**Background**

Blasting large steel fabrications by hand keeps an operator in a suit inside a closed, dust-filled room. Blast-room owners want an overhead sandblasting robot that does this work while the operator stays outside. The maker is a steel fabrication shop that builds to order, about 20 machines a year. It cannot mill anything longer than 700 mm, and has no money for moulds or dies.

**Goals**

- Eight driven axes, carrying two blast nozzles.
- The point it hangs from moves at least 3.0 m along the room and 3.4 m across it, at 10 m/min.
- Nozzle mouths reach 1.7 m to any side of that point, at heights from 0.5 to 3.2 m above the floor.
- Straight vertical passes of at least 2.1 m, at 8 m/min.
- The nozzles can be re-aimed at 150°/s or faster.
- Build cost of at most EUR 130,000, without blast pots and outside controls.

**Constraints**

- Support: brackets on two facing walls, 6.0 m apart between centres and usable over 6.0 m of length. Their tops are 4.98 m above the floor. The ceiling is at 8.0 m.
- Total mass on the brackets: at most 6 t.
- Payload: 25 kg of nozzles and filled hose. The two jets push back with up to 800 N together, in any direction and at full reach.
- Blast supply: two hoses of 32 mm bore and 48 mm outside diameter, at up to 11 bar. Nozzles have the 50 mm contractor thread, 4.5 turns to the inch.
- Environment: flying grit and dust throughout the room. Electrical equipment in the room is IP65. The supply is 400 V three-phase, with dry plant air at 6 bar.
- Service staff need a guarded place to stand at the machine's height, with guard-rails to EN ISO 14122-3.

---

**What the jets ask of a long arm**

The worst case is both jets aimed straight up at full reach. I settle on 1.81 m from shoulder to nozzle pivot. The jets then ask 800 × 1.81 = 1,450 N m, and the payload 25 × 9.81 × 1.81 = 444 N m. The links' own weight adds about 1,400 N m by estimate, so the shoulder needs about 3,300 N m. Aimed sideways, the jets ask 1,450 N m of the slew axis.

Grit is the other load. Any rack, screw or guide that can be enclosed goes inside.

**Eight axes between two walls**

Rails on the wall brackets carry a bridge, and a trolley crosses it. A column slews in the trolley, telescopes, and carries an arm with shoulder, elbow, head roll and nozzle swing.

The bridge has two 250 × 150 × 12 hollow girders. About 1.8 t of trolley, column and arm in mid-span puts 8.8 kN on each. That bends a girder by FL³/48EI = 2.5 mm, so a heavier section would only use up the 6 t. Each end of the bridge has its own drive, because one drive would let a 6 m bridge run askew.

**Getting 2.4 m of lift under an 8 m ceiling**

A rigid column sliding through the trolley, and guided as far as the trolley's top at about 6.1 m, would stand 8.5 m high when raised by 2.4 m. A single sliding tube does little better. Guides, buffers and nut take 745 mm beyond the stroke, so the fixed tube would be 3,145 mm long. From its lower end at 4.34 m it reaches 7.48 m. The 0.57 m of lift drive on top ends at 8.05 m, and the slewing cables must still loop over that.

Two sliding stages of 1.2 m each keep the fixed tube to 1,945 mm. The tubes are 360, 320 and 210 mm square. The access window is the inner tube's weakest section, and sees only about 20 MPa of bending stress at 3,300 N m. Room for screw, ropes and cables sets the size, not strength.

A 40 × 10 ball screw inside the column lifts the middle stage. It hangs from its upper bearing, so the load pulls it straight. Two 6 mm wire ropes over sheaves lift the inner stage twice as far. A second screw would do the same, but costs more and blocks the cables' way.

The screw carries the middle stage once and everything below it twice: (177 + 2 × 367) × 9.81 = 8.9 kN, plus 1.6 kN from the jets. The drive gives 17 kN. An equaliser shares the load between the ropes, and a switch stops the lift if one stretches or parts. The remaining rope would carry about 4.4 kN against its 21 kN.

Acetal guides at the top of each sliding stage and eight eccentric track rollers in each collar take the bending. Rubber wipers under the collars keep grit out.

**An arm with its motors inside**

Motors on the outside would be easy to reach, but would need covers that grit wears through. I put them in welded boxes and carry main arm and forearm each on a fork, with the reducer on one side and a sealed ball bearing on the other.

| Axis | Needed | Available |
|---|---|---|
| Slew | 1,450 N m | 2,250 N m |
| Shoulder | 3,300 N m | 3,600 N m |
| Elbow | 1,450 N m | 1,570 N m |
| Roll | 800 × 0.12 + 38 = 134 N m | 178 N m |
| Nozzle swing, one jet alone | 400 × 0.055 + 23 = 45 N m | 90 N m |

The shoulder's whole torque passes through one fork cheek, which steps inward by 39 mm. Its sloping part is twisted. At 25°, 200 mm wide and 15 mm thick, rated torque gives 3 × 3,600 × sin 25° / (0.200 × 0.015²), or about 101 MPa. The idler cheek's 30° slope, 180 mm width and 12 mm thickness would give 208 MPa there, just over S355's yield in shear. The idler cheek carries no drive torque and stays lighter.

**Making 20 a year without large machines**

Most pieces are laser-cut plate or sawn section, welded. Structural parts are mostly S355, covers and light frames mostly S235. Shafts, wheels and pinions are 42CrMo4. Hose fittings are turned aluminium.

The 700 mm limit shapes three things:

- The slewing ring's seats cannot be faced, so its races are levelled and bedded on 3 mm of epoxy grout.
- The inner tube's window is milled in a separate 480 mm length, which is then butt-welded on.
- The arm box is 674 mm long, so its reducer seat can be milled after welding, true to the opposite pivot.

**Drives bought in few kinds**

Bridge, trolley, slew and lift share one 1.5 kW servo, five in all. Four of them share one 80:1 gearbox. At 10 m/min the 120 mm travel pinion turns at 26.5 rpm and the motor at 2,120 rpm, below its 3,000. The shoulder has 2 kW through 840:1, the elbow 0.75 kW through 900:1. Head roll uses a hollow motor and a 100:1 hollow reducer, so cables pass through the middle. All nine servos have brakes.

**Hoses, cables and air**

Cables and blast hoses run on separate festoon tracks along the bridge. Motor cables go down inside the column and cross shoulder and elbow in conduits. The blast hoses stay outside, where a worn one can be changed. Their ends butt on rubber gaskets, so grit never touches the couplings' metal. Plant air blows the exposed travel racks clean and keeps slight pressure in the arm.

**Assembly and service**

Runways go up first, then bridge and trolley. The telescope is nested on the floor, raised through the trolley, grouted and bolted. Shoulder housing, arm and forearm follow, each with its drive inside, and then the head, whose drive is fitted once it is bolted on. Cables and hoses come last.

A hatch above the trolley deck reaches ball nut, sheaves and ropes. A flush plate at the column's foot reaches the rope adjustment. Wipers come off in halves with the tubes in place.

**Check against the brief**

- Eight driven axes and two nozzles: met.
- Travel: met, 3.30 m along and 3.76 m across, at 10 m/min.
- Reach: met by the arm, 1.90 m to the nozzle mouths with the arm level. At 0.5 m height it is √(1.81² − 0.78²) + 0.09 = 1.72 m. Toward the side where the blast hoses hang it is to be tested. Near the far wall the arm must pass under the bridge's rubber curtain. One down to 2.6 m would stop it there, so the curtain ends at 3.6 m; at 3.2 m the level arm's boxes reach up to 3.3 m. The curtain still ends below the main cable's loop, but how well it shields the cable is to be tested.
- Height: met. The shoulder moves from 1.28 to 3.68 m.
- Vertical pass: met, 2.4 m at 8 m/min.
- Aiming speed: met, 180°/s in roll and 215°/s in swing.
- Payload and jets: not yet shown. On estimated link masses shoulder and elbow have only 8% in hand, so the links must be weighed before release, and a reducer that then falls short must go up a size.
- Brackets and ceiling: met in span and height, with the runways 6.0 m apart and resting at 4.98 m. The highest point is the cable mast at 7.23 m. At one end of the travel the walkway stands 0.29 m past the runways, and the supply hoses need about 0.5 m behind the near runway's centreline and the main cable about 0.35 m behind the far one's; the room must leave all this free. Cable and hoses hang there below the brackets' tops, and would catch on any bracket in their path. The buyer must be asked where the brackets stand and how far behind the runways the walls lie; until the answer is in, the loops' places stay open.
- Mass: met by estimate, 5.05 t with runways.
- Blast supply at 11 bar: sizes and threads match; the hose grip is to be pressure-tested.
- IP65: met by motors, sensors and boxes. The arm's boxes are gasketed and purged, but not rated. How long wipers, seals and rack jets keep the grit off must be tested in a blast room.
- Supply: met, 400 V servos and a regulator for the plant air.
- EN ISO 14122-3: the fixed rails meet it, at 1,115 mm above the grating with no opening over 490 mm. A two-rail gate 460 mm high would end at 1,015 mm and leave 555 mm open below. The bought gate is therefore 660 mm high with a middle rail: its top is level with the fixed rails, and 455 mm stay open below. The ladder up to it isn't in the model, and has to be settled with the buyer. The trolley deck misses. The column's hatch lies about 0.8 m beyond the walkway's rail, and the trolley deck has no rails of its own, so work there needs a harness. The deck must therefore get guard-rails and a guarded crossing from the walkway; their room beside girder and cables has to be worked out.
- Cost: not costed. Parts and hours must be priced against the EUR 130,000 before release. Welded plate, shared servos, ropes and grouted seats serve it.

Two weak spots remain. The lift has no safety gear beyond its brake, rope switch and end stops. It needs a second brake directly on the ball screw, applied as soon as the screw itself overspeeds, and a safety nut at the ball nut, so that no failed coupling, gearbox or nut drops the arm; the height they take has to be worked out. The hose loops rise only half as far as the column's foot, and hang to about 1.9 m when it is fully up. The robot must therefore drive around taller work. This is still open: either each loop gets a take-up, such as a spring balancer, or the buyer agrees to the detour, which he has yet to do. The hoses hang on one side of the column, and how they follow the arm all round and the head through its roll is to be tested.

The model that follows still shows the bare trolley deck and the lift with one brake. Deck and lift must be put right before we release it for building.

design.py (build123d, millimetres) builds the pieces and their assembly, and ends with product, the parts list, where each made piece names the folder of its shop programs. Its other words: bodies: what moves as one, the first standing still; joins: how the copies of a body hold; joints: a tree, each at 0 in the pose drawn; stops: copies that meet at the end of a range; couples: gears, screws, belts and cables; followers: pushed along until they touch; cables: drawn only; order: each copy with the way it comes from, and how far; show: about six seconds of the product at work; stands: false if it is held, hung or bolted down; mounted: what a wall, door or bench holds; yearly: how many are made in a year; spec: the ratings, loads, sizes and flows of such a product; drives: what moves each axis; tools: tool points with their payload; tolerances: datums, sizes and fits that matter, by piece. Part 1 of 6:

FILE: design.py
"""Eight-axis overhead sandblasting robot: bridge, trolley, slew, telescope, shoulder, elbow, head roll and gun swing."""

import math
from collections import defaultdict
from contextlib import contextmanager
from functools import cache

from build123d import *


# ---------------------------------------------------------------- pose, degrees
SLEW = 2.5
ARM_DOWN, FOREARM_DOWN, GUN_DOWN = 40, 17, 49  # below the horizontal

# ---------------------------------------------------------------- screws: ISO 261 threads, ISO 273 medium holes
PITCH = {3: 0.5, 4: 0.7, 5: 0.8, 6: 1, 8: 1.25, 10: 1.5, 12: 1.75, 16: 1.5, 18: 1, 20: 1.5, 24: 1.5}  # fine from M16 on: glands, sensors, track rollers, breathers
CLEAR = {3: 3.4, 4: 4.5, 5: 5.5, 6: 6.6, 8: 9, 10: 11, 12: 13.5}
SLIP = 0.02  # a shaft lies so much under its bore
PILOT_PLAY = 0.8  # a pilot in a laser-cut hole: the piece is aligned before it is tightened or welded

# ---------------------------------------------------------------- runways: x along the room
SPAN, RUNWAY_Y = 6000, 1475  # the span is set by the room
RUNWAY_L, RUNWAY_X = 6000, 1500  # the length is set by the room
RUNWAY_TOP, RUNWAY_W, RUNWAY_FLANGE_T, RUNWAY_WEB_H, RUNWAY_WEB_T = 5360, 300, 15, 350, 10
RIB_X = [-2700 + 1000 * k for k in range(6)]
CLIP_X, CLIP, CLIP_T = [-2560 + 560 * k for k in range(10)], 50, 10
RAIL, RAIL_PLAY, SWEEP_GAP, STOP_T = 40, 2, 1, 20  # play between rail and wheel flange: the gauge of welded beams strays
RUNWAY_RAIL_L, GIRDER_RAIL_L = 5920, 5450
MODULE, PINION_TEETH, RACK_TEETH, RACK_W, BACKLASH = 4, 30, 400, 40, 0.3
RACK_PITCH = math.pi * MODULE
RACK_SCREWS, RACK_SCREW_Z, RACK_SINK = [k * RACK_PITCH for k in range(-195, 200, 10)], 14, 9  # side holes of a module 4 rack; they leave it 1 mm up and down
RACK_BAR_T, RACK_BAR_H, RACK_BAR_L, RACK_CLEAR = 10, 30, 5000, 2  # the rack is gauged from the rail, clear of its beam
PINION_R = MODULE * PINION_TEETH / 2
MESH_OPEN = 0.5  # the centres are opened for the gauge's error and the rail's wear
PINION_UP = RACK_CLEAR + RACK_W - MODULE + PINION_R + MESH_OPEN  # pinion's axis over the beam
RACK_JETS = [(way * 100, 1 - PINION_R) for way in (-1, 1)]  # from that axis: they blow the grit out of the gaps ahead of it
RUNWAY_RACK_Y, GIRDER_RACK_X = -115, -50  # beside the rail

# ---------------------------------------------------------------- bridge
BRIDGE_Y = RUNWAY_Y - SPAN / 2
GIRDER_X, GIRDER_Z, GIRDER_W, GIRDER_H, GIRDER_T = 810, 5550, 150, 250, 12
GIRDER_TOP = GIRDER_Z + GIRDER_H
PLATE_T, WHEEL_GAP = 12, 150  # side plates of carriages and bogies, and the room between them
CARRIAGE_HALF = WHEEL_GAP / 2 + PLATE_T
GIRDER_L = SPAN - 2 * CARRIAGE_HALF - 2 * PLATE_T
WHEEL_R, AXLE_D, WHEEL_BEARING = 100, 40, (40, 80, 30.2)
WHEEL_SCREW_PCD, WHEEL_FACE = 100, -22
CARRIAGE_L, CARRIAGE_WHEEL_X, CARRIAGE_LOW, CARRIAGE_HIGH = 2500, 1080, -30, 203  # heights from the axles
CARRIAGE_AXLE_Z = RUNWAY_TOP + RAIL + WHEEL_R
END_PLATE_BOLTS = [(x, z) for x in (-105, 105) for z in (20, 80, 130)]  # from the girder's underside
BUFFER_D, BUFFER_L = 60, 60
SENSOR_AT, SENSOR_HOLE, GROMMET_D = (0, 55), 72, 14  # in the nose plates; its cable leaves the top so far from the end
SENSOR_L, SENSOR_PROUD, SWITCH_L = 64, 12, 44  # the buffers have 48 mm of stroke before a sensor is touched
HOOK_X, HOOK_T, HOOK_NECK, HOOK_GAP = GIRDER_X + END_PLATE_BOLTS[-1][0], 25, 48, 2  # hooks under the runways' flanges
HOLD_BAR, HOLD_BAR_L, HOLD_BAR_Z, HOLD_GAP = 30, 5120, 5746, 1  # the trolley's counter-rollers run under it
OUTRIGGER_Y = [40 + 720 * k for k in range(-6, 2)]
WALK_W, OUTRIGGER_H, OUTRIGGER_W, OUTRIGGER_T, OUTRIGGER_Z = 700, 80, 50, 4, 5576
PAD_T, PAD_Z = 10, 5566  # doubler plates under the outriggers and track arms
GRATE_L, GRATE_PITCH, GRATE_BARS = 5300, 45, 14
POST_H, POST, POST_T = 1100, 40, 3
KNEE_RAIL_H, TOE_UPSTAND, TOE_BOARD_H, TOE_BOARD_T, GRATE_H = 590, 100, 120, 5, 25  # EN ISO 14122-3
POSTS_AT, WALK_CLEAR = (0, 2, 4, 6, 7), 560  # the outriggers that carry posts, and the room between the two rows
GATE_TUBE, GATE_Z, GATE_H, GATE_BACK = 25, 460, 700, 6  # at the near end, where the room's ladder arrives
CURTAIN_X, CURTAIN_Y, CURTAIN_TOP, CURTAIN_W, CURTAIN_H = 100, 1305, 5355, 900, 1755  # the arm passes under it with the nozzles at 3.2 m
CURTAIN_SCREWS = [-400 + 200 * k for k in range(5)]
STRIP_W, STRIP_T, RUBBER_T = 40, 4, 3
FLAP_W, FLAP_H, FLAP_Y, FLAP_SCREWS = 340, 430, 610, (-55, 55)
SHROUD_L, SHROUD_Y, SHROUD_R, SHROUD_Z, SHROUD_T, SHROUD_FOLD = 480, 1045, 125, 5420, 1.5, 25
SHROUD_SCREWS, SHROUD_SCREW_Z = (-200, 200), 50
BRIDGE_BOX_Y = 700
TRACK_X, TRACK_Z, TRACK_Y, TRACK_L, TRACK = 1140, 6155, -1760, 5800, 40  # festoon track
HOSE_TRACK_X, HOSE_TRACK_Z = 990, 7050  # the blast hoses have a track of their own
TRACK_ARMS_Y, TRACK_ARM_Z, TRACK_POST_X = (1100, -1750, -3780), 5580, 1220
# place of the end clamp and of the tow arm, loops, saddle's radius and width, its top under the track
FESTOONS = {"Cable": (450, -900, 5, 52, 84, 90), "Hose": (-4460, 400, 3, 160, 110, 125)}
LOOP_Z = 5640  # lowest point of the cable's loops: each is 1.03 m long, and spans 0.95 m at the end of the travel
HOSE_HANG = 180  # under the saddles' middles: each loop of hose is 1.81 m long, and spans from 0.49 to 1.74 m
TOW_X, TOW_SCREWS_Y, TOW_REACH, TOW_FOOT_T, TOW_ARM_L, TOW_WINDOW = 865, (620, 680), 280, 10, 320, (-25, 25, -65, -10)
BLAST_INLET_X = (2700, 2500)  # on the near runway, where the blast pots' hoses are coupled

# ---------------------------------------------------------------- trolley
DECK_X, DECK_Y, DECK_Z, DECK_T, DECK_HOLE = 660, 785, 5545, 15, 660  # half sizes
DECK_TOP = DECK_Z + DECK_T
TUBE, TUBE_T = 100, 6  # the frame's square tube
BOGIE_L, BOGIE_WHEEL_Y, BOGIE_LOW, BOGIE_HIGH, TROLLEY_DRIVE_Y = 2 * DECK_Y, 590, -125, 135, 300
BOGIE_AXLE_Z = GIRDER_TOP + RAIL + WHEEL_R
BEAM_Z = BOGIE_AXLE_Z + BOGIE_HIGH - TUBE  # underside of the cross beams
STIFFENER_Y = 430
HOLD_Y, HOLD_W, HOLD_T, HOLD_TOP = 640, 80, 20, 5900  # hold-down plates
HOLD_SCREWS = [(y, z) for y in (-22, 22) for z in (-18, -62)]  # from their top
BELLY_X0, BELLY_X1, BELLY_Y, BELLY_Z, BELLY_T, BELLY_HOLE = -465, 585, 590, 5430, 3, 808
SKIRT_T, LEDGE_T, LEDGE_W = 6, 8, 34
BELLY_ROW_Y = [48 + (BELLY_Y - 14 - 48) * k / 4 for k in range(5)]
BELLY_ROW_X = [-511 + 1022 * k / 9 for k in range(10)]
BELLY_SCREWS = [(x, BELLY_ROW_Y[-1]) for x in BELLY_ROW_X] + [(x, y) for x in (BELLY_ROW_X[0], BELLY_ROW_X[-1]) for y in BELLY_ROW_Y[:-1]]
BELLY_MID, BELLY_HALF = (BELLY_X0 + BELLY_X1) / 2, (BELLY_X1 - BELLY_X0) / 2
BELLY_SEAM_X, BELLY_LUG_Y, BELLY_LUG, BELLY_LUG_HOLE = -152, 510, (100, 40, 20), 20
APRON_W, APRON_H = CURTAIN_W, 510
HOSE_INLETS = [(-350, 660), (350, 660)]
CHAIN_EYE, HOSE_CLAMP_AT, CLAMP_EYE = (432, 622), (275, 590, 3600), 46  # on both sides
TROLLEY_BOX_AT = (-300, -583)
MAST_H, MAST = 1100, 50  # carries the twist loop
RING_MODULE, RING_TEETH, SLEW_PINION_TEETH = 6, 138, 20
RING_BORE, RING_RACE, RING_INNER_PCD, RING_OUTER_PCD, RING_H, RING_RACE_H, RING_BOLTS = 672, 744, 705, 785, 56, 44, 24
SLEW_PINION_X = RING_MODULE * (RING_TEETH + SLEW_PINION_TEETH) / 2
SEAT_T, GROUT_T, GROUT_LIP = 20, 3, 6  # seat rings stiffen deck and disc; they are too large to face here, so the races are bedded on epoxy
FLAG_X, FLAG_L, FLAG_TAIL, FLAG_W, FLAG_TIP, FLAG_T, FLAG_SWING = -420, 145, 75, 48, 20, 20, 19  # toggling stop: it ends the slew at 184 degrees each way
FLAG_BASE, FLAG_BASE_L, FLAG_BASE_H, FLAG_PIN, SLEW_LUG_R, FLAG_TIP_L = 140, 170, 50, 20, 305, 30
FLAG_PIVOT_D, FLAG_PIVOT_SUNK = 20, 20  # its shoulder stands in a bored seat, which keeps the blow off its thread
PIVOT_D, PIVOT_L, PIVOT_PLAY = 16, 20, 0.2  # ISO 7379 shoulder screw, f9
FACED_T = 19.5  # flag and equaliser are faced, so that they rock freely under their screws' heads
SHOULDER_SCREWS = {16: (12, 1.75, 18, 24, 11, 8), 20: (16, 2, 22, 30, 14, 10)}  # by their shoulders: thread, pitch, its length, head, its height, key

# ---------------------------------------------------------------- column and telescope
OUTER, OUTER_T, OUTER_Z, CAP_Z, CAP_T = 360, 8, 4335, 6280, 20
DISC_D, DISC_T = 830, 20
RING_Z = DECK_Z - GROUT_T
DISC_Z = RING_Z - RING_H - GROUT_T - SEAT_T - DISC_T
GUSSET_AT, GUSSET_T = 135, 10
MIDDLE, MIDDLE_Z, MIDDLE_TOP = 320, 3250, 5180
INNER, INNER_Z, INNER_TOP = 210, 2198, 4200
STAGE_T, STAGE_R, HEAD_T, GUIDE_T, GUIDE_PLAY, GUIDE_SLEEVE = 6, 12, 20, 20, 0.5, 12
GUIDE_LAND, GUIDE_RELIEF = 45, 2.5  # the guides bear at the tubes' corners only, clear of weld seams and bowed sides
LIFT_UP, LIFT_DOWN = 880, 320  # of each stage; the foot moves twice as far
CATCH_UNDER = 30  # the stop screws and stop bars lie so far beyond the lower buffer, so the ropes stay taut
COLUMN_HATCH, COLUMN_HATCH_Z = (130, 170), 6050  # half sizes; over the deck, for greasing the ball nut and checking ropes and sheaves
COLUMN_HATCH_SCREWS = [(x, y) for x in (-145, 145) for y in (-185, -62, 62, 185)] + [(0, -185), (0, 185)]
COLLAR_FLANGE_T, COLLAR_FLOOR_T, COLLAR_WALL_T, COLLAR_LEAN = 12, 10, 3, 25
# half size, corner cut, wall height, upright part of it, stage that passes, tube above, wiper screws along a side
COLLARS = {"Upper": (247, 33, 85, 50, MIDDLE, OUTER - 2 * OUTER_T, 5), "Lower": (197, 35, 80, 60, INNER, MIDDLE - 2 * STAGE_T, 4)}
COLLAR_SCREW_R = {"Upper": 205, "Lower": 174}
ROLLER_D, ROLLER_W, ROLLER_STUD, ROLLER_COLLAR, ROLLER_THROW, ROLLER_STUD_L, LUG_T, ROLLER_Z = 52, 24, 20, 24, 1, 40.5, 20, 40  # KRE52
WIPER_T, WIPER_FRAME_T, WIPER_W, WIPER_PRESS = 5, 6, 48, 0.4
ACCESS_Z, ACCESS_W, ACCESS_H = 2432, 150, 356
FOOT_L = 480  # the end with the window is a length of its own that fits the mill, butt-welded and ground flush
ACCESS_SCREWS = [(x, y) for x in (-63, 63) for y in (-160, -80, 0, 80, 160)] + [(0, -160), (0, 160)]
SCREW_D, SCREW_LEAD, NUT_D, NUT_L, NUT_PCD = 40, 10, 63, 75, 78  # ball screw
CUSHION_L, SCREW_COLLAR_T, GUARD_D, GUARD_T, GUARD_L = 40, 15, 75, 2, 1280  # lower buffer on its end, and the tube that keeps the cables off it
SCREW_END = MIDDLE_TOP + HEAD_T - LIFT_DOWN - NUT_L - CUSHION_L
SHEAVE_R, SHEAVE_X, ROPE_D, ROPE_X, ROPE_Y, SHEAVE_UP, SHEAVE_W = 60, 105, 6, 167, -70, 90, 24
KEEPERS = [(-44, SHEAVE_UP + 52), (15, SHEAVE_UP + 66.5)]  # pins 1 mm off each sheave's rim
ANCHOR_W, ANCHOR_T, ANCHOR_ROOM, ANCHOR_SCREWS = 44, 12, 1.5, [(200, -12), (200, 12)]
BEAM_AT_Z, BEAM_H, BEAM_LONG, BEAM_SHORT, BEAM_FINGER, BEAM_ROCK, BEAM_STOP_X = 2470, 36, 88, 60, 82, 12, 80  # rope equaliser behind the access plate
LIFT_POSTS = [(-105, 105), (105, 8)]
INNER_BUFFERS = [(-75, -35), (75, -35)]
INNER_HEAD_Z = INNER_TOP + HEAD_T
INNER_HEAD_SCREWS = [(-82, -82), (0, -82), (82, -82), (-82, 10), (82, 10)]
STOP_ROD_Y, STOP_SCREWS, STOP_RING_T = 130, [(x, 0) for x in (-100, -60, 60, 100)], 8
THRUST_BEARING, THRUST_PCD, THRUST_H, STOOL_H, STOOL_HALF = (30, 72, 38), 92, 46, 150, 90
HARNESS_Y, CABLE_WAY_Y = (44, 55, 63.5, 69, 77, 88), (38, 94)
LOOP_X, LOOP_TUBE, LOOP_TUBE_T = -42, 60.3, 3.2  # the saddle that the cables hang over
COLUMN_BOX_Z = 6080
LAMP_AT = (205, -195)

# ---------------------------------------------------------------- arm: u along a link, v up, w toward the nozzles' side
STUB_PILOT, HUB_PILOT = 44, 45
SHOULDER_Z, ARM_L, ROLL_U, GUN_U = 1918, 840, 625, 972
SIDE_T, LID_T = 10, 6
DOWEL_D, PLUG_D, PLUG_NOSE = 12, 50, 25  # the driven cheeks are centred by a plug and dowelled to their links
HOUSING_W, HOUSING_BACK, HOUSING_FRONT, HOUSING_LOW, HOUSING_HIGH = 115, -205, 132, -138, 250
NECK_U, NECK_V, NECK_R, NECK_T = 65, 135, 50, 2
NECK_SCREWS = [(35, 178), (35, 232)]
FLANGE_T, FLANGE_HALF, STUD_L = 15, 135, 45
FLANGE_BOLTS = [(u, w) for u in (-100, 0, 100) for w in (-122, 122)] + [(u, w) for u in (-122, 122) for w in (-95, 95)]
EYES = [(-190, -122), (-190, 122)]
HOOD_W, HOOD_U, HOOD_T = 99, 164, 3
HOOD_SCREWS_V = (-105, 110)
SERVICE = (-190, -45, -102, 146)
SERVICE_SCREWS = [(u, v) for u in (-180, -55) for v in (-92, 136)] + [(-180, 22), (-55, 60)]  # all clear of the cheek's nose
ARM_W, ARM_V, ARM_ROOT, ARM_END, ARM_BEVEL = 82, 105, 276, 950, (880, 55)
ARM_COVER_T, ARM_BAR, ARM_SEAM_U, ARM_LAP = 3, 16, 745, 20
ARM_BARS = [(785, ARM_V - ARM_BAR / 2), (ARM_END - ARM_BAR / 2, -52)]
HATCH = (470, 760, -70, 70)  # under the arm, for the elbow's servo
HATCH_SCREWS = [(u, w) for u in (480, 570, 660, 750) for w in (-61, 61)] + [(480, 0), (750, 0)]
CHEEK_T, CHEEK_W, CHEEK_END = 12, 121, 485
IDLER_JOGGLE = (225, 30, 20, 90)  # where it starts, its angle and radius, and half the cheek's width there
DRIVE_CHEEK_T, DRIVE_JOGGLE = 15, (220, 25, 45, 100)  # the shoulder's whole torque passes through this joggle
DRIVE_SHANK = 150  # the driven cheek widens only past the neck's strip
CHEEK_SCREWS = [(u, v) for u in (355, 410, 465) for v in (-84, 84)]
CHEEK_DOWELS = [(382, -84), (382, 84)]
PIPE_D, PIPE_T, PIPE_U, PIPE_V, PIPE_L, PIPE_FLAT, SADDLE_L, SADDLE_T, SADDLE_SLOT = 42.4, 3.2, 385, 42, 150, 16, 90, 20, 62
DRIVE_PIPE_AHEAD = 20  # on the drives' side the conduit and its clamp clear the longer joggle
CONDUIT_GRIP = 13  # of a clamp, on the pipe and on the conduit
STUB_L, STUB_SLOPE, STUB_AT, STUB_LEAN, ELBOW_STUB_U = 85, 30, (-85, 203), 20, 268
COUPLING_AT, COUPLING_TILT, COUPLING_PCD, BRACKET_T = (412, -42, 240), 55, 96, 8
COUPLING_T, COUPLING_L = 10, 80
GASKET_D, GASKET_BORE, GASKET_T, GASKET_SEAT = 69, 34, 10, 4.4  # two seats squeeze the gasket by an eighth, which closes it to the hose's bore
FORE_W, FORE_V, FORE_ROOT, FORE_END, SEAL_RING_T = 85, 85, 177, 603, 15
FORE_PLATE_U = FORE_END - PLATE_T
WAVE_U = FORE_PLATE_U - SEAL_RING_T
ROLL_TUBE, ROLL_TUBE_T, ROLL_TUBE_L = 25, 1.5, 288  # turns with the head, and keeps the cables off the rotor
ELBOW_SCREWS = [(u, v) for u in (207, 300) for v in (-46, 46)]
ELBOW_DOWELS = [(253, -46), (253, 46)]
FORE_COVER_SCREWS = [(w, v) for w in (-80, 80) for v in (-60, 0, 60)]
IDLER_BEARING, IDLER_SEAL, IDLER_SEAT, BOSS_L, BOSS_PILOT, BOSS_PCD = (35, 62, 14), (40, 52), 6, 26, 60, 76
HEAD_W, HEAD_V, HEAD_END, HEAD_PLATE_T, HEAD_SKIN_T, HEAD_COVER_T = 50, 102, 1060, 6, 4, 5
HEAD_FRONT = HEAD_END - HEAD_SKIN_T
HEAD_OUTLINE = [(ROLL_U, -HEAD_V), (HEAD_FRONT, -HEAD_V), (HEAD_FRONT, 83), (976, HEAD_V), (700, HEAD_V), (ROLL_U, 84)]
HEAD_SCREWS = [(1044, -88), (1044, 0), (1044, 70), (970, 88), (840, 88), (710, 88), (641, 70), (641, -88), (780, -88), (915, -88)]
HEAD_DOWELS, PIN_D = [(1000, -90), (900, 90)], 6
NOSE_BARS = [(HEAD_FRONT - ARM_BAR / 2, v) for v in (-55, 42)]
HEAD_IN = HEAD_W - HEAD_PLATE_T
BULKHEAD_U, BULKHEAD_SCREWS_V, BULKHEAD_DOWELS_V = 906, (-42, -14, 14, 42), (-58, 58)
MITRE_MODULE, MITRE_TEETH, MITRE_FACE = 3.5, 20, 14
GUN_BEARING, GUN_PCD, GUN_PILOT, SHIM_T = (30, 55, 17), 82, 64, 0.5
NOZZLE_V, NOZZLE_W, NOZZLE_D, YOKE_T, YOKE_W, CLAMP_SCREW = 55, 120, 46, 44, 81, 33
HOSE_D, SLEEVE_D, HOLDER_L = 48, 66, 118
HOSE_BORE, HOLDER_WASHER, HOLDER_HOSE = 32, -33, -38  # seats of the nozzle's washer and of the hose
HOSE_SCREWS, HOSE_GROOVES, GROOVE_W, GROOVE_D = (30, 62), (10, 18, 38, 46, 54, 68), 4, 51  # from the hose's end
HOSE_SCREW, HOSE_SCREW_L, HOSE_SCREW_PILOT = 4.8, 16, 3.8  # pointed tapping screws: they cut 7 mm into the hose's 8 mm wall

# ---------------------------------------------------------------- bought drives
# square, pilot, bolt circle, screw, shaft, shaft length, lengths of stator, brake and encoder, bore
SERVOS = {"Large": (130, 110, 145, 8, 22, 50, 125, 42, 33, 0), "Long": (100, 95, 115, 6, 22, 45, 150, 42, 33, 0), "Small": (80, 70, 90, 5, 19, 35, 92, 34, 24, 0), "Hollow": (130, 110, 145, 8, 38, 30, 90, 36, 30, 28)}
SOCKET_D, SOCKET_THREAD, PLUG_L, PLUG_UP, PLUG_REACH = 23, 6, 55, 12, 45  # M23 hybrid plugs: the straight one's length; the angled one's axis over the socket, and its reach
# body, length, flange square, pilot, bolt circle, screw, shaft, shaft length, key width, motor
GEARBOXES = {"Travel": (120, 150, 140, 110, 165, 10, 32, 56, 10, "Large"), "Lift": (120, 120, 140, 110, 165, 10, 32, 56, 10, "Large"), "Gun": (80, 85, 0, 55, 72, 6, 20, 40, 6, "Small")}
# case, case length, pilot, pilot length, case bolt circle, screw, output, output bolt circle, its screws, angle head's width, motor's face, motor
CYCLOIDS = {"Shoulder": (260, 112, 208, 8, 235, 10, 184, 145, 16, 76, 138, "Long"), "Elbow": (196, 78, 152, 5, 175, 8, 128, 96, 12, 40, 112, "Small")}
CYCLOID_SCREWS = 12
TRAVEL_RATIO, LIFT_RATIO, SHOULDER_RATIO, ELBOW_RATIO, ROLL_RATIO, GUN_RATIO = 80, 7, 840, 900, 100, 80
WAVE_D, WAVE_L, WAVE_PILOT, WAVE_PCD, WAVE_OUT, WAVE_OUT_PCD, WAVE_BORE = 142, 72, 110, 127, 90, 68, 28
SUN_D, SUN_L, MOTOR_KEY, KEYWAY_R = 16, 12, 6, 0.6
GEAR_GAP, GEAR_W = 17, 40  # pinion's start from the gearbox's face, and its width
BOX_L, BOX_W, BOX_H, BOX_T = 300, 200, 110, 3
BOX_FEET = [(x, y) for x in (-165, 165) for y in (-70, 70)]
EARTH_AT = (-205, 0)  # each box is bonded to the steel that carries it
MANIFOLD_X, MANIFOLD_FEET = -260, [(0, -22), (0, 22)]  # the air lines branch beside each box
BOX_HOLES = [*BOX_FEET, EARTH_AT, *[(MANIFOLD_X, y) for _, y in MANIFOLD_FEET]]
BOX_POSTS = [(x, y) for x in (-140, 140) for y in (-90, 90)]
BOX_ENTRIES, BOX_ENTRY_Z, TRUNK_HOLE = [-112 + 28 * k for k in range(9)], 35, 39
BOARD_L, BOARD_W, BOARD_AT, BOARD_Z = 130, 56, (0, -62), 12
BOARD_HOLES = [(x, y) for x in (-60, 0, 60) for y in (-23, 23)]
TERMINALS, TERMINAL_Y, TERMINAL_PITCH = {"J1": (-47, 6), "J2": (8, 3), "J3": (25, 3), "J4": (42, 3), "J5": (-14, 2)}, -21, 5.08  # first pole, poles
TERMINAL_RAIL, TERMINAL_RAIL_H = (-120, 120, -12, 32), 46


# ================================================================ sketches and features
def sin(degrees):
    return math.sin(math.radians(degrees))


def cos(degrees):
    return math.cos(math.radians(degrees))


def tan(degrees):
    return math.tan(math.radians(degrees))


def bolt_circle(pcd, count, start=0, centre=(0, 0)):
    return [(centre[0] + pcd / 2 * cos(start + 360 * k / count), centre[1] + pcd / 2 * sin(start + 360 * k / count)) for k in range(count)]


def quarters(points):
    """The points, repeated on all four sides."""
    return [p for x, y in points for p in ((x, y), (-y, x), (-x, -y), (y, -x))]


def outline(*corners):
    """A polygon; a corner with a third number is rounded to that radius."""
    with BuildSketch() as sketch:
        Polygon(*[c[:2] for c in corners], align=None)
        for x, y, radius in [c for c in corners if len(c) > 2]:
            fillet(sketch.vertices().sort_by_distance((x, y, 0))[0], radius)
    return sketch.sketch


def oblong(x0, x1, y0, y1, radius=0):
    with BuildSketch() as sketch:
        with Locations(((x0 + x1) / 2, (y0 + y1) / 2)):
            RectangleRounded(x1 - x0, y1 - y0, radius) if radius else Rectangle(x1 - x0, y1 - y0)
    return sketch.sketch


def square(half, radius=0):
    return oblong(-half, half, -half, half, radius)


def disc(diameter, centre=(0, 0)):
    with BuildSketch() as sketch:
        with Locations(centre):
            Circle(diameter / 2)
    return sketch.sketch


def slot(length, width, centre, angle=0):
    with BuildSketch() as sketch:
        with Locations(centre):
            SlotOverall(length, width, rotation=angle)
    return sketch.sketch


def octagon(half, cut):
    return outline(*[p for turn in range(4) for p in (quarters([(half, cut - half)])[turn], quarters([(half, half - cut)])[turn])])


def pad(sketch, top, bottom=0, plane=Plane.XY, mode=Mode.ADD):
    extrude(plane.offset(bottom).location * sketch, amount=top - bottom, dir=plane.z_dir, mode=mode)


def pocket(sketch, top=400, bottom=-400, plane=Plane.XY):
    pad(sketch, top, bottom, plane, Mode.SUBTRACT)


def face(origin, normal, x_dir=None):
    """The face that holes start from; they run against its normal."""
    return Plane(origin, x_dir or ((0, 1, 0) if normal[0] else (1, 0, 0)), normal)


def top(z):
    return Plane.XY.offset(z)


def underside(z=0):
    return Plane((0, 0, z), (1, 0, 0), (0, 0, -1))


def holes(points, diameter, depth=None, plane=Plane.XY):
    with Locations(plane), Locations(*points):
        Cylinder(diameter / 2, depth, align=(Align.CENTER, Align.CENTER, Align.MAX), mode=Mode.SUBTRACT) if depth else Hole(diameter / 2)


def tapped(points, size, depth, plane):
    """Blind tapped holes, drilled three pitches deeper."""
    holes(points, size, depth, plane)
    holes(points, round(size - PITCH[size], 1), depth + 3 * PITCH[size], plane)


def countersunk(points, size, depth, plane):
    with Locations(plane), Locations(*points):
        CounterSinkHole(CLEAR[size] / 2, 1.12 * size, depth, 90)


def revolved(steps, bores=(), edge=0.5, mode=Mode.ADD):
    """A round body about z. Steps and bores are (diameter, from, to); each outside corner gets a lead-in chamfer."""
    points = [(d / 2, z) for d, *ends in steps for z in ends]
    points += [(d / 2, z) for d, *ends in bores[::-1] for z in ends[::-1]] if bores else [(0, steps[-1][2]), (0, steps[0][1])]
    profile = []
    for before, here, after in zip(points[-1:] + points, points, points[1:] + points[:1]):
        into, out = Vector(here) - Vector(before), Vector(after) - Vector(here)
        if edge and here[0] and into.cross(out).Z > 0 and min(into.length, out.length) > 2.2 * edge:
            profile += [tuple(Vector(here) - into.normalized() * edge)[:2], tuple(Vector(here) + out.normalized() * edge)[:2]]
        else:
            profile.append(here)
    revolve(Plane.XZ * outline(*profile), Axis.Z, mode=mode)


def keyway(diameter, width, radius=0):
    """DIN 6885 keyway in a hub, toward +x."""
    return oblong(0, keyway_top(diameter, width), -width / 2, width / 2, radius)


def keyway_top(diameter, width):
    return diameter / 2 + {6: 2.8, 8: 3.3, 10: 3.3}[width]


def gear_flanks(module, teeth, fillets, involutes):
    """Flanks of hobbed 20 degree teeth, one tooth centred on +x; each is the points of its root fillet and of its involute, at these shares of their run."""
    pitch_r, hob_r = module * teeth / 2, module / 4
    base_r, tip_r, depth = pitch_r * cos(20), pitch_r + module, 1.25 * module - hob_r
    hob_half = math.pi * module / 4 + BACKLASH / 2 - depth * tan(20) - hob_r / cos(20)
    involute = lambda r: math.sqrt((r / base_r) ** 2 - 1) - math.acos(base_r / r)

    def on_fillet(slope):
        rolled = depth * tan(slope)
        x, y = rolled + hob_r * sin(slope), pitch_r - depth - hob_r * cos(slope)
        return math.hypot(x, y), math.pi / teeth - math.atan2(x, y) + (rolled - hob_half) / pitch_r

    form_r = on_fillet(70)[0]
    upper = [(r, (math.pi * module - 2 * BACKLASH) / 4 / pitch_r + involute(pitch_r) - involute(r)) for r in (form_r + (tip_r - form_r) * k for k in involutes)]
    lower = [on_fillet(70 * k) for k in fillets] + upper[:1]
    curves = [[(r, -a) for r, a in lower], [(r, -a) for r, a in upper], upper[::-1], lower[::-1]]
    return [[(r * math.cos(a + math.tau * k / teeth), r * math.sin(a + math.tau * k / teeth)) for r, a in curve] for k in range(teeth) for curve in curves]


def gear(module, teeth):
    curves = gear_flanks(module, teeth, (0, 0.35, 0.6, 0.78, 0.9), (0, 0.1, 0.25, 0.5, 0.75, 1))
    with BuildSketch() as sketch:
        with BuildLine():
            for curve, following in zip(curves, curves[1:] + curves[:1]):
                Spline(*curve)
                if curve[-1] != following[0]:
                    Line(curve[-1], following[0])
        make_face()
    return sketch.sketch


def k_factor(thickness, radius):
    return 0.38 if radius <= thickness else 0.43 if radius <= 3 * thickness else 0.5


def bend_zones(thickness, radius, start, *legs):
    """Where the bends of a blank lie along x: (from, to, angle, radius). Legs are (straight length, angle of the bend after it)."""
    zones = []
    for straight, angle in legs:
        allowance = math.radians(abs(angle)) * (radius + k_factor(thickness, radius) * thickness)
        zones.append((start + straight, start + straight + allowance, angle, radius))
        start += straight + allowance
    return zones


def folded(blank, thickness, zones):
    """Folds a blank that lies on z = 0; what is before the first bend stays flat, and a positive angle folds up."""
    place, start, reach = Location(), blank.bounding_box().min.X - 1, blank.bounding_box().diagonal + 1000
    for begin, end, angle, radius in [*zones, (reach, 0, 0, 0)]:
        pad(blank & oblong(start, begin, -reach, reach), thickness, plane=Plane(place))
        if angle:
            width = (blank & oblong(begin, end, -reach, reach)).bounding_box()
            centre = (begin, 0, radius + thickness if angle > 0 else -radius)
            section = place * (Plane.YZ.offset(begin) * oblong(width.min.Y, width.max.Y, 0, thickness))
            revolve(section, Axis(centre, (0, -math.copysign(1, angle), 0)).located(place), abs(angle))
            place = place * Pos(centre) * Rot(0, -angle, 0) * Pos(-end, 0, -centre[2])
            start = end


def flat_bar(width, height, length):
    """Sawn bar along z, centred."""
    with BuildPart() as bar:
        Box(width, height, length)
    return bar.part


def box_tube(width, height, wall, length, radius=None):
    """Feature: EN 10219 hollow section along z, centred."""
    radius = radius or 2 * wall
    pad(oblong(-width / 2, width / 2, -height / 2, height / 2, radius), length / 2, -length / 2)
    pocket(oblong(wall - width / 2, width / 2 - wall, wall - height / 2, height / 2 - wall, radius - wall), length, -length)


def plain_tube(width, height, wall, length):
    with BuildPart() as tube:
        box_tube(width, height, wall, length)
    return tube.part


def plain_plate(sketch, thickness, *drilled):
    """A flat plate with through holes, given as (points, diameter)."""
    with BuildPart() as plate:
        pad(sketch, thickness)
        for points, diameter in drilled:
            holes(points, diameter)
    return plate.part


def plain_round(steps, bores=(), edge=0.5):
    with BuildPart() as piece:
        revolved(steps, bores, edge)
    return piece.part


def gearbox_seat(centre):
    """Feature: pilot hole and tapped holes for a travel or lift gearbox."""
    pilot, pcd, screw = GEARBOXES["Travel"][3:6]
    holes([centre], pilot + PILOT_PLAY)
    holes(bolt_circle(pcd, 4, 45, centre), screw)


# ================================================================ runways
def make_runway_flange():
    return flat_bar(RUNWAY_W, RUNWAY_FLANGE_T, RUNWAY_L)


def make_runway_top_flange():
    with BuildPart() as flange:
        Box(RUNWAY_W, RUNWAY_FLANGE_T, RUNWAY_L)
        holes([(way * (RAIL + CLIP) / 2, x) for way in (-1, 1) for x in CLIP_X], CLEAR[12], plane=Plane.XZ)
    return flange.part


def make_rail_clip():
    """Pairs of them line the rail up before it is welded."""
    return plain_plate(square(CLIP / 2, 4), CLIP_T, ([(0, 0)], 12))


def make_runway_web():
    with BuildPart() as web:
        Box(RUNWAY_WEB_T, RUNWAY_WEB_H, RUNWAY_L)
        holes([(y, x) for x, y in BOX_HOLES], 8, plane=Plane.YZ)
    return web.part


def make_runway_rib():
    deep = (RUNWAY_W - RUNWAY_WEB_T) / 2 - 10
    return plain_plate(outline((15, 0), (deep, 0), (deep, RUNWAY_WEB_H), (15, RUNWAY_WEB_H), (0, RUNWAY_WEB_H - 15), (0, 15)), RUNWAY_WEB_T)


def make_runway_rail():
    return flat_bar(RAIL, RAIL, RUNWAY_RAIL_L)


def make_end_stop():
    return plain_plate(outline((-50, 0), (50, 0), (50, 220, 15), (-50, 220, 15)), STOP_T)


def rack():
    """DIN 867 rack along x, a gap on x = 0."""
    half_gap = lambda z: RACK_PITCH / 4 + (z - RACK_W + MODULE) * tan(20)
    root, end = RACK_W - 2.25 * MODULE, (RACK_TEETH + 1) / 2 * RACK_PITCH
    gaps = [(k * RACK_PITCH + way * half_gap(z), z) for k in range(RACK_TEETH // 2, -RACK_TEETH // 2 - 1, -1) for way, z in ((1, RACK_W), (1, root), (-1, root), (-1, RACK_W))]
    with BuildPart() as bar:
        pad(outline((-end, 0), (end, 0), (end, RACK_W), *gaps, (-end, RACK_W)), RACK_W / 2, -RACK_W / 2, Plane.XZ)
        side = Plane.XZ.offset(RACK_W / 2)
        holes([(x, RACK_SCREW_Z) for x in RACK_SCREWS], 10, plane=side)
        holes([(x, RACK_SCREW_Z) for x in RACK_SCREWS], 15, RACK_SINK, side)
    return bar.part


def make_rack_bar():
    with BuildPart() as bar:
        Box(RACK_BAR_T, RACK_BAR_H, RACK_BAR_L)
        holes([(RACK_CLEAR + RACK_SCREW_Z - RACK_BAR_H / 2, z) for z in RACK_SCREWS], 8, plane=Plane.YZ)
    return bar.part


# ================================================================ wheels and pinions
def make_wheel():
    outside, width = WHEEL_BEARING[1:]
    with BuildPart() as wheel:
        revolved([(2 * WHEEL_R, WHEEL_FACE, RAIL / 2 + RAIL_PLAY), (2 * WHEEL_R + 30, RAIL / 2 + RAIL_PLAY, 35)], [(outside - 0.03, WHEEL_FACE, width / 2), (70, width / 2, 35)], 1)
        tapped(bolt_circle(WHEEL_SCREW_PCD, 3), 6, 13, underside(WHEEL_FACE))
    return wheel.part


def make_wheel_cover():
    with BuildPart() as cover:
        revolved([(WHEEL_BEARING[1] - 0.1, WHEEL_FACE + WHEEL_BEARING[2] / 2, 0), (118, 0, 6)], [(70, WHEEL_FACE + WHEEL_BEARING[2] / 2, 6)])
        holes(bolt_circle(WHEEL_SCREW_PCD, 3), CLEAR[6])
    return cover.part


def make_axle():
    length = 2 * CARRIAGE_HALF - 1
    with BuildPart() as axle:
        revolved([(AXLE_D - SLIP, -length, 0), (54, 0, 10)], edge=1)
        tapped([(0, 0)], 10, 22, underside(-length))
    return axle.part


def make_axle_spacer():
    """Faced to the welded gap, which sets the wheel on its rail."""
    length = (WHEEL_GAP - WHEEL_BEARING[2]) / 2
    return plain_round([(49, 0, length)], [(AXLE_D + 0.2, 0, length)])


def make_end_washer():
    return plain_plate(disc(54), 6, ([(0, 0)], CLEAR[10]))


def pinion(module, teeth):
    shaft, _, key = GEARBOXES["Travel"][6:9]
    with BuildPart() as wheel:
        pad(gear(module, teeth), GEAR_W)
        revolved([(shaft, 0, GEAR_W)], edge=0, mode=Mode.SUBTRACT)
        pocket(keyway(shaft, key, KEYWAY_R))
    return wheel.part


def make_travel_pinion():
    return pinion(MODULE, PINION_TEETH)


def make_slew_pinion():
    return pinion(RING_MODULE, SLEW_PINION_TEETH)


# ================================================================ bridge
def make_carriage_side():
    end, inside = CARRIAGE_L / 2, CARRIAGE_WHEEL_X - 130
    with BuildPart() as side:
        pad(outline((-end, -60), (-inside, -60), (25 - inside, CARRIAGE_LOW), (inside - 25, CARRIAGE_LOW), (inside, -60), (end, -60), (end, CARRIAGE_HIGH), (-end, CARRIAGE_HIGH)), PLATE_T)
        holes([(-CARRIAGE_WHEEL_X, 0), (CARRIAGE_WHEEL_X, 0)], AXLE_D)
        holes([(way * GIRDER_X + x, GIRDER_Z - CARRIAGE_AXLE_Z + z) for way in (-1, 1) for x, z in END_PLATE_BOLTS], 12)
    return side.part


def make_carriage_top():
    return plain_plate(oblong(-CARRIAGE_L / 2, CARRIAGE_L / 2, -CARRIAGE_HALF, CARRIAGE_HALF), PLATE_T, ([(way * (CARRIAGE_L / 2 - SENSOR_HOLE), 0) for way in (-1, 1)], GROMMET_D))


def make_carriage_bottom():
    return plain_plate(oblong(-900, 900, -WHEEL_GAP / 2, WHEEL_GAP / 2), PLATE_T)


def nose_plate(high):
    """Closes a carriage or bogie and carries its buffer and limit sensor; its tip sweeps the rail."""
    edge = [(WHEEL_GAP / 2, high), (WHEEL_GAP / 2, -60), (RAIL / 2 + 4, SWEEP_GAP - WHEEL_R)]
    return plain_plate(outline(*[(-x, y) for x, y in edge], *edge[::-1]), PLATE_T, ([(0, 0)], 12), ([SENSOR_AT], 18))


def make_carriage_nose():
    return nose_plate(CARRIAGE_HIGH)


def make_bogie_nose():
    return nose_plate(BOGIE_HIGH)


def girder_tube(end):
    """Feature: the tube, tapped for the drive's shroud at one end."""
    box_tube(GIRDER_W, GIRDER_H, GIRDER_T, GIRDER_L)
    for way in (-1, 1):
        holes([(way * (SHROUD_SCREW_Z - GIRDER_H / 2), end * (SHROUD_Y - BRIDGE_Y + y)) for y in SHROUD_SCREWS], 6, GIRDER_T, Plane((way * GIRDER_W / 2, 0, 0), (0, way, 0), (way, 0, 0)))


def make_walkway_girder():
    with BuildPart() as girder:
        girder_tube(-1)
    return girder.part


def make_rack_girder():
    with BuildPart() as girder:
        girder_tube(1)
        holes([(y, BRIDGE_Y - BRIDGE_BOX_Y + x) for x, y in BOX_HOLES], 8, GIRDER_T, face((GIRDER_W / 2, 0, 0), (1, 0, 0)))
    return girder.part


def make_girder_end_plate():
    return plain_plate(oblong(-130, 130, -12, GIRDER_H + 12, 10), PLATE_T, (END_PLATE_BOLTS, CLEAR[12]), ([(0, 200)], 14))


def make_girder_rail():
    return flat_bar(RAIL, RAIL, GIRDER_RAIL_L)


def make_hold_down_bar():
    return flat_bar(HOLD_BAR, HOLD_BAR, HOLD_BAR_L)


HOOK_SCREWS_Z = [GIRDER_Z - CARRIAGE_AXLE_Z + z for _, z in END_PLATE_BOLTS[3:]]


def make_runway_hook():
    """x = 0 bears on the carriage, and y = 0 is the axles' height"""
    toe, back = RUNWAY_TOP - RUNWAY_FLANGE_T - HOOK_GAP - CARRIAGE_AXLE_Z, RUNWAY_W / 2 - CARRIAGE_HALF + 6
    with BuildPart() as hook:
        pad(outline((0, CARRIAGE_HIGH), (0, CARRIAGE_LOW), (back, toe + 45, 10), (back, toe, 3), (20, toe), (20, toe - 25), (back + 40, toe - 55, 20), (back + 40, toe + 75, 20), (HOOK_NECK, 40), (HOOK_NECK, CARRIAGE_HIGH)), HOOK_T)
        holes([(z, HOOK_T / 2) for z in HOOK_SCREWS_Z], CLEAR[12], HOOK_NECK, face((HOOK_NECK, 0, 0), (1, 0, 0)))
    return hook.part


def make_drive_bracket():
    high, wide = GIRDER_Z - RUNWAY_TOP - PINION_UP, RACK_JETS[1][0] + 15
    edge = [(wide, -80, 10), (wide, -40), (80, 0), (80, high - 15), (GIRDER_W / 2 - 2 * GIRDER_T, high)]
    with BuildPart() as bracket:
        pad(outline(*edge, *[(-c[0], *c[1:]) for c in edge[::-1]]), PLATE_T)
        gearbox_seat((0, 0))
        holes(RACK_JETS, 10)
    return bracket.part


def make_girder_pad():
    return plain_plate(oblong(-40, 40, 0, 110, 5), PAD_T)


def make_outrigger():
    return plain_tube(OUTRIGGER_W, OUTRIGGER_H, OUTRIGGER_T, WALK_W)


def make_grating_bar():
    return flat_bar(6, GRATE_H, GRATE_L)


def make_walkway_post():
    return plain_tube(POST, POST, POST_T, POST_H)


def make_handrail():
    return plain_tube(POST, POST, POST_T, GRATE_L)


def make_toe_board():
    return flat_bar(TOE_BOARD_T, TOE_BOARD_H, GRATE_L)


def make_end_rail():
    return plain_tube(POST, POST, POST_T, WALK_CLEAR)


def make_end_toe_board():
    return flat_bar(TOE_BOARD_T, TOE_UPSTAND, WALK_CLEAR - 2 * TOE_BOARD_T)


def gate_hinge():
    """Post plate and pin of the self-closing gate; its spring lies in the knuckle. The gate swings about z, from +x to +y."""
    with BuildPart() as hinge:
        pad(oblong(-GATE_TUBE / 2 - GATE_BACK, -GATE_TUBE / 2, -GATE_TUBE / 2 - POST, 50), GATE_H + 10, -10)
        for z in (-10, GATE_H):
            pad(oblong(-GATE_TUBE / 2, 12, -12, 12), z + 9.8 + 0.2 * (z > 0), z + 0.2 * (z > 0))
        pad(disc(16), GATE_H + 5, -5)
    return hinge.part


def gate():
    """The frame swings clear of the handrail; the middle rail reaches past it and stops on the post."""
    reach, bar = WALK_CLEAR - GATE_BACK, GATE_TUBE / 2
    end, middle = reach - 20, (GATE_H - GATE_TUBE) / 2
    with BuildPart() as leaf:
        revolved([(GATE_TUBE - 1, 0, GATE_H)], edge=0)
        pad(oblong(0, end, 20, GATE_H - 20, 40) - oblong(0, end - GATE_TUBE, 20 + GATE_TUBE, GATE_H - 20 - GATE_TUBE, 15) & oblong(60, end, 0, GATE_H), bar, -bar, Plane.XZ)
        pad(oblong(60, reach, middle, middle + GATE_TUBE), bar, -bar, Plane.XZ)
        for z in (20, middle, GATE_H - 20 - GATE_TUBE):
            pad(oblong(25, 60, z, z + GATE_TUBE), bar, -bar, Plane.XZ)
            pad(oblong(0, 25, z, z + GATE_TUBE), 8, -8, Plane.XZ)
        holes([(0, 0)], 16.1)
    return leaf.part


def make_track_post():
    return plain_tube(POST, POST, POST_T, HOSE_TRACK_Z + TRACK - TRACK_ARM_Z - POST)


def make_track_arm():
    return plain_tube(POST, POST, POST_T, TRACK_POST_X + POST / 2 - GIRDER_X - GIRDER_W / 2 - PAD_T)


def make_track_bracket():
    return plain_tube(POST, POST, POST_T, TRACK_POST_X - POST / 2 - TRACK_X + TRACK / 2)


def make_hose_track_bracket():
    return plain_tube(POST, POST, POST_T, TRACK_POST_X + POST / 2 - HOSE_TRACK_X + TRACK / 2)


TRACK_T = 2.5
TRACK_IN = TRACK / 2 - TRACK_T


def festoon_track():
    with BuildPart() as track:
        box_tube(TRACK, TRACK, TRACK_T, TRACK_L)
        pocket(oblong(-4.3, 4.3, -TRACK, 0), TRACK_L, -TRACK_L)
    return track.part


def track_block(half):
    """Feature: a block that its own screw clamps to the track's lips; z = 0 is the track's underside."""
    pad(oblong(-14, 14, -half, half), 25, TRACK_T)
    pad(oblong(-4, 4, -half, half), TRACK_T, 0)
    pad(oblong(-TRACK / 2, TRACK / 2, -half, half), 0, -6)


def track_stop():
    with BuildPart() as stop:
        track_block(15)
        pad(outline(*bolt_circle(15, 6)), -6, -12)
    return stop.part


def carrier(which, fixed):
    """Runs in the track on four rollers, unless it is the end clamp; the tow arm pokes through the window of the first."""
    radius, width, drop = FESTOONS[which][3:]
    half, roller = radius + 15, 2 * TRACK_IN - 0.6
    with BuildPart() as piece:
        pad(oblong(-4, 4, -half, half), 0 if fixed else 25, -drop - radius)
        if fixed:
            track_block(half)
        for y in [] if fixed else (25 - half, half - 25):
            pad(disc(roller, (y, TRACK_T + roller / 2)), 14, -14, Plane.YZ)
        pad((disc(2 * radius, (0, -drop - radius)) - disc(2 * radius - 6, (0, -drop - radius))) & oblong(-radius, radius, -drop - radius, 0), width / 2, -width / 2, Plane.YZ)
        pocket(oblong(*TOW_WINDOW), 4, -4, Plane.YZ)
    return piece.part


def make_curtain_hanger():
    """Reaches from the carriage's side to the curtain bar."""
    reach, drop = RUNWAY_Y - CARRIAGE_HALF - CURTAIN_Y - 10, CARRIAGE_AXLE_Z + 60 - CURTAIN_TOP + STRIP_W
    return plain_plate(outline((0, 0), (8, 0), (8, 80), (reach, drop - 80), (reach, drop), (0, drop - 60)), 8)


def make_curtain_bar():
    with BuildPart() as bar:
        Box(10, STRIP_W, 2 * CURTAIN_W + 10)
        holes([(0, way * (CURTAIN_W + 10) / 2 + x) for way in (-1, 1) for x in CURTAIN_SCREWS], 6, plane=Plane.YZ)
    return bar.part


def hung_sheet(width, height, screws):
    return plain_plate(oblong(-width / 2, width / 2, STRIP_W / 2 - height, STRIP_W / 2, 10), RUBBER_T, ([(x, 0) for x in screws], CLEAR[6]))


def clamp_strip(length, screws):
    return plain_plate(oblong(-length / 2, length / 2, -STRIP_W / 2, STRIP_W / 2, 4), STRIP_T, ([(x, 0) for x in screws], CLEAR[6]))


def make_curtain():
    return hung_sheet(CURTAIN_W, CURTAIN_H, CURTAIN_SCREWS)


def make_long_strip():
    return clamp_strip(CURTAIN_W, CURTAIN_SCREWS)


def make_flap():
    return hung_sheet(FLAP_W, FLAP_H, FLAP_SCREWS)


def make_flap_strip():
    return clamp_strip(GIRDER_W + 20, FLAP_SCREWS)


def make_flap_bar():
    return plain_plate(oblong(5 - GIRDER_W / 2, GIRDER_W / 2 - 5, -STRIP_W / 2, STRIP_W / 2 + 8), 20, ([(x, 0) for x in FLAP_SCREWS], 6))

def blank_drive_shroud():
    """Half of a trough that hangs from the girder's sides; x = 0 is the row of screws."""
    upright = SHROUD_SCREW_Z - 5
    lean = (SHROUD_R - GIRDER_W / 2 - SHROUD_T) / sin(SHROUD_FOLD)
    radius = 2
    lean -= 2 * (radius + SHROUD_T / 2) * (1 - cos(SHROUD_FOLD)) / sin(SHROUD_FOLD)
    drop = GIRDER_Z + 5 - SHROUD_Z - lean * cos(SHROUD_FOLD)
    side = bend_zones(SHROUD_T, radius, 0, (upright, -SHROUD_FOLD), (lean, SHROUD_FOLD), (drop, 45))
    corner = (radius + SHROUD_T) * tan(22.5)
    chamfer_l = 100
    floor = SHROUD_R - (chamfer_l + 2 * corner) * cos(45) - corner - 0.5
    zones = side + bend_zones(SHROUD_T, radius, side[-1][1], (chamfer_l, 45))
    with BuildSketch() as blank:
        add(oblong(-STRIP_W / 2, zones[-1][1] + floor, -SHROUD_L / 2, SHROUD_L / 2, 2))
        with Locations(*[(0, y) for y in SHROUD_SCREWS]):
            Circle(4, mode=Mode.SUBTRACT)
    return blank.sketch, SHROUD_T, zones


def bent(blank):
    with BuildPart() as piece:
        folded(*blank)
    return piece.part


def make_drive_shroud():
    return bent(blank_drive_shroud())


# ================================================================ trolley
def make_deck():
    with BuildPart() as deck:
        pad(oblong(-DECK_X, DECK_X, -DECK_Y, DECK_Y), DECK_T)
        holes([(0, 0)], DECK_HOLE)
        holes(bolt_circle(RING_INNER_PCD, RING_BOLTS, 7.5), CLEAR[12])
        gearbox_seat((SLEW_PINION_X, 0))
        holes(HOSE_INLETS, SLEEVE_D + PILOT_PLAY)
        holes([(way * CHAIN_EYE[0], CHAIN_EYE[1]) for way in (-1, 1)], 10)
        holes([p for inlet in HOSE_INLETS for p in bolt_circle(COUPLING_PCD, 4, 45, inlet)], 8)
        holes([(TROLLEY_BOX_AT[0] - x, TROLLEY_BOX_AT[1] - y) for x, y in BOX_HOLES], 8)
    return deck.part


def seat_ring(inside, outside, pcd):
    return plain_plate(disc(outside), SEAT_T, ([(0, 0)], inside), (bolt_circle(pcd, RING_BOLTS, 7.5), CLEAR[12]))


def make_deck_ring():
    return seat_ring(DECK_HOLE, RING_RACE + 6, RING_INNER_PCD)


def ring_grout(bore, outside, pcd):
    """Poured under a race that stands true on jack screws; its lip, cast in the race's bore, centres it."""
    with BuildPart() as bed:
        revolved([(outside, 0, GROUT_T), (bore, GROUT_T, GROUT_T + GROUT_LIP)], [(bore - 12, 0, GROUT_T + GROUT_LIP)], 0)
        holes(bolt_circle(pcd, RING_BOLTS, 7.5), CLEAR[12])
    return bed.part


FLAG_PINS = [(-FLAG_TAIL * cos(FLAG_SWING) + (FLAG_W + FLAG_PIN) / 2 * sin(FLAG_SWING), way * (FLAG_TAIL * sin(FLAG_SWING) + (FLAG_W + FLAG_PIN) / 2 * cos(FLAG_SWING))) for way in (-1, 1)]
FLAG_BASE_X = -35  # its middle, from the pivot


def make_flag_base():
    """Sawn from flat bar along z; the flag lies on its +y face."""
    upper = face((-FLAG_BASE_X, FLAG_BASE_H / 2, 0), (0, 1, 0))
    with BuildPart() as base:
        Box(FLAG_BASE, FLAG_BASE_H, FLAG_BASE_L)
        holes([(0, 0)], FLAG_PIVOT_D, FLAG_PIVOT_SUNK, upper)
        holes([(0, 0)], SHOULDER_SCREWS[FLAG_PIVOT_D][0], FLAG_BASE_H, upper)
        holes(FLAG_PINS, FLAG_PIN, FLAG_BASE_H, upper)
    return base.part


def make_stop_flag():
    edge = [(-FLAG_TAIL - 15, FLAG_W / 2, 5), (25, FLAG_W / 2), (FLAG_L - FLAG_TIP_L, FLAG_TIP / 2), (FLAG_L, FLAG_TIP / 2, 5)]
    return plain_plate(outline(*[(c[0], -c[1], *c[2:]) for c in edge], *edge[::-1]), FACED_T, ([(0, 0)], FLAG_PIVOT_D))


def make_hold_down_pad():
    return plain_plate(oblong(-HOLD_W / 2, HOLD_W / 2, -HOLD_W, 0, 5), HOLD_T, (HOLD_SCREWS, 12))


HOLD_ROLLER_Z = HOLD_BAR_Z - HOLD_GAP - ROLLER_D / 2 - HOLD_TOP


def make_hold_down_plate():
    return plain_plate(oblong(-HOLD_W / 2, HOLD_W / 2, HOLD_ROLLER_Z - 35, 0, 10), HOLD_T, (HOLD_SCREWS, CLEAR[12]), ([(ROLLER_THROW, HOLD_ROLLER_Z)], ROLLER_COLLAR))


BOGIE_TOP_Z = BOGIE_AXLE_Z + BOGIE_HIGH + PLATE_T
TOW_SCREWS = [(0, y - TOW_SCREWS_Y[0]) for y in TOW_SCREWS_Y]
TOW_POST_L = HOSE_TRACK_Z - TRACK_Z


def make_tow_foot():
    """y = 0 is its first screw."""
    return plain_plate(oblong(-30, 30, -20, TOW_REACH + 30, 5), TOW_FOOT_T, (TOW_SCREWS, CLEAR[8]))


def make_tow_post():
    return plain_tube(POST, POST, POST_T, TOW_POST_L)


def make_tow_arm():
    return plain_tube(POST, POST, POST_T, TOW_ARM_L)


def make_upright():
    return plain_tube(TUBE, TUBE, TUBE_T, BEAM_Z - DECK_TOP)


def make_deck_stringer():
    return plain_tube(TUBE, TUBE, TUBE_T, 2 * (DECK_Y - TUBE))


def make_deck_stiffener():
    return plain_tube(TUBE, TUBE, TUBE_T, 2 * (DECK_X - TUBE))


def make_cross_beam():
    with BuildPart() as beam:
        box_tube(TUBE, TUBE, TUBE_T, 2 * (GIRDER_X - CARRIAGE_HALF))
        holes([(0, x) for x in CURTAIN_SCREWS], 6, TUBE_T, face((TUBE / 2, 0, 0), (1, 0, 0)))
    return beam.part
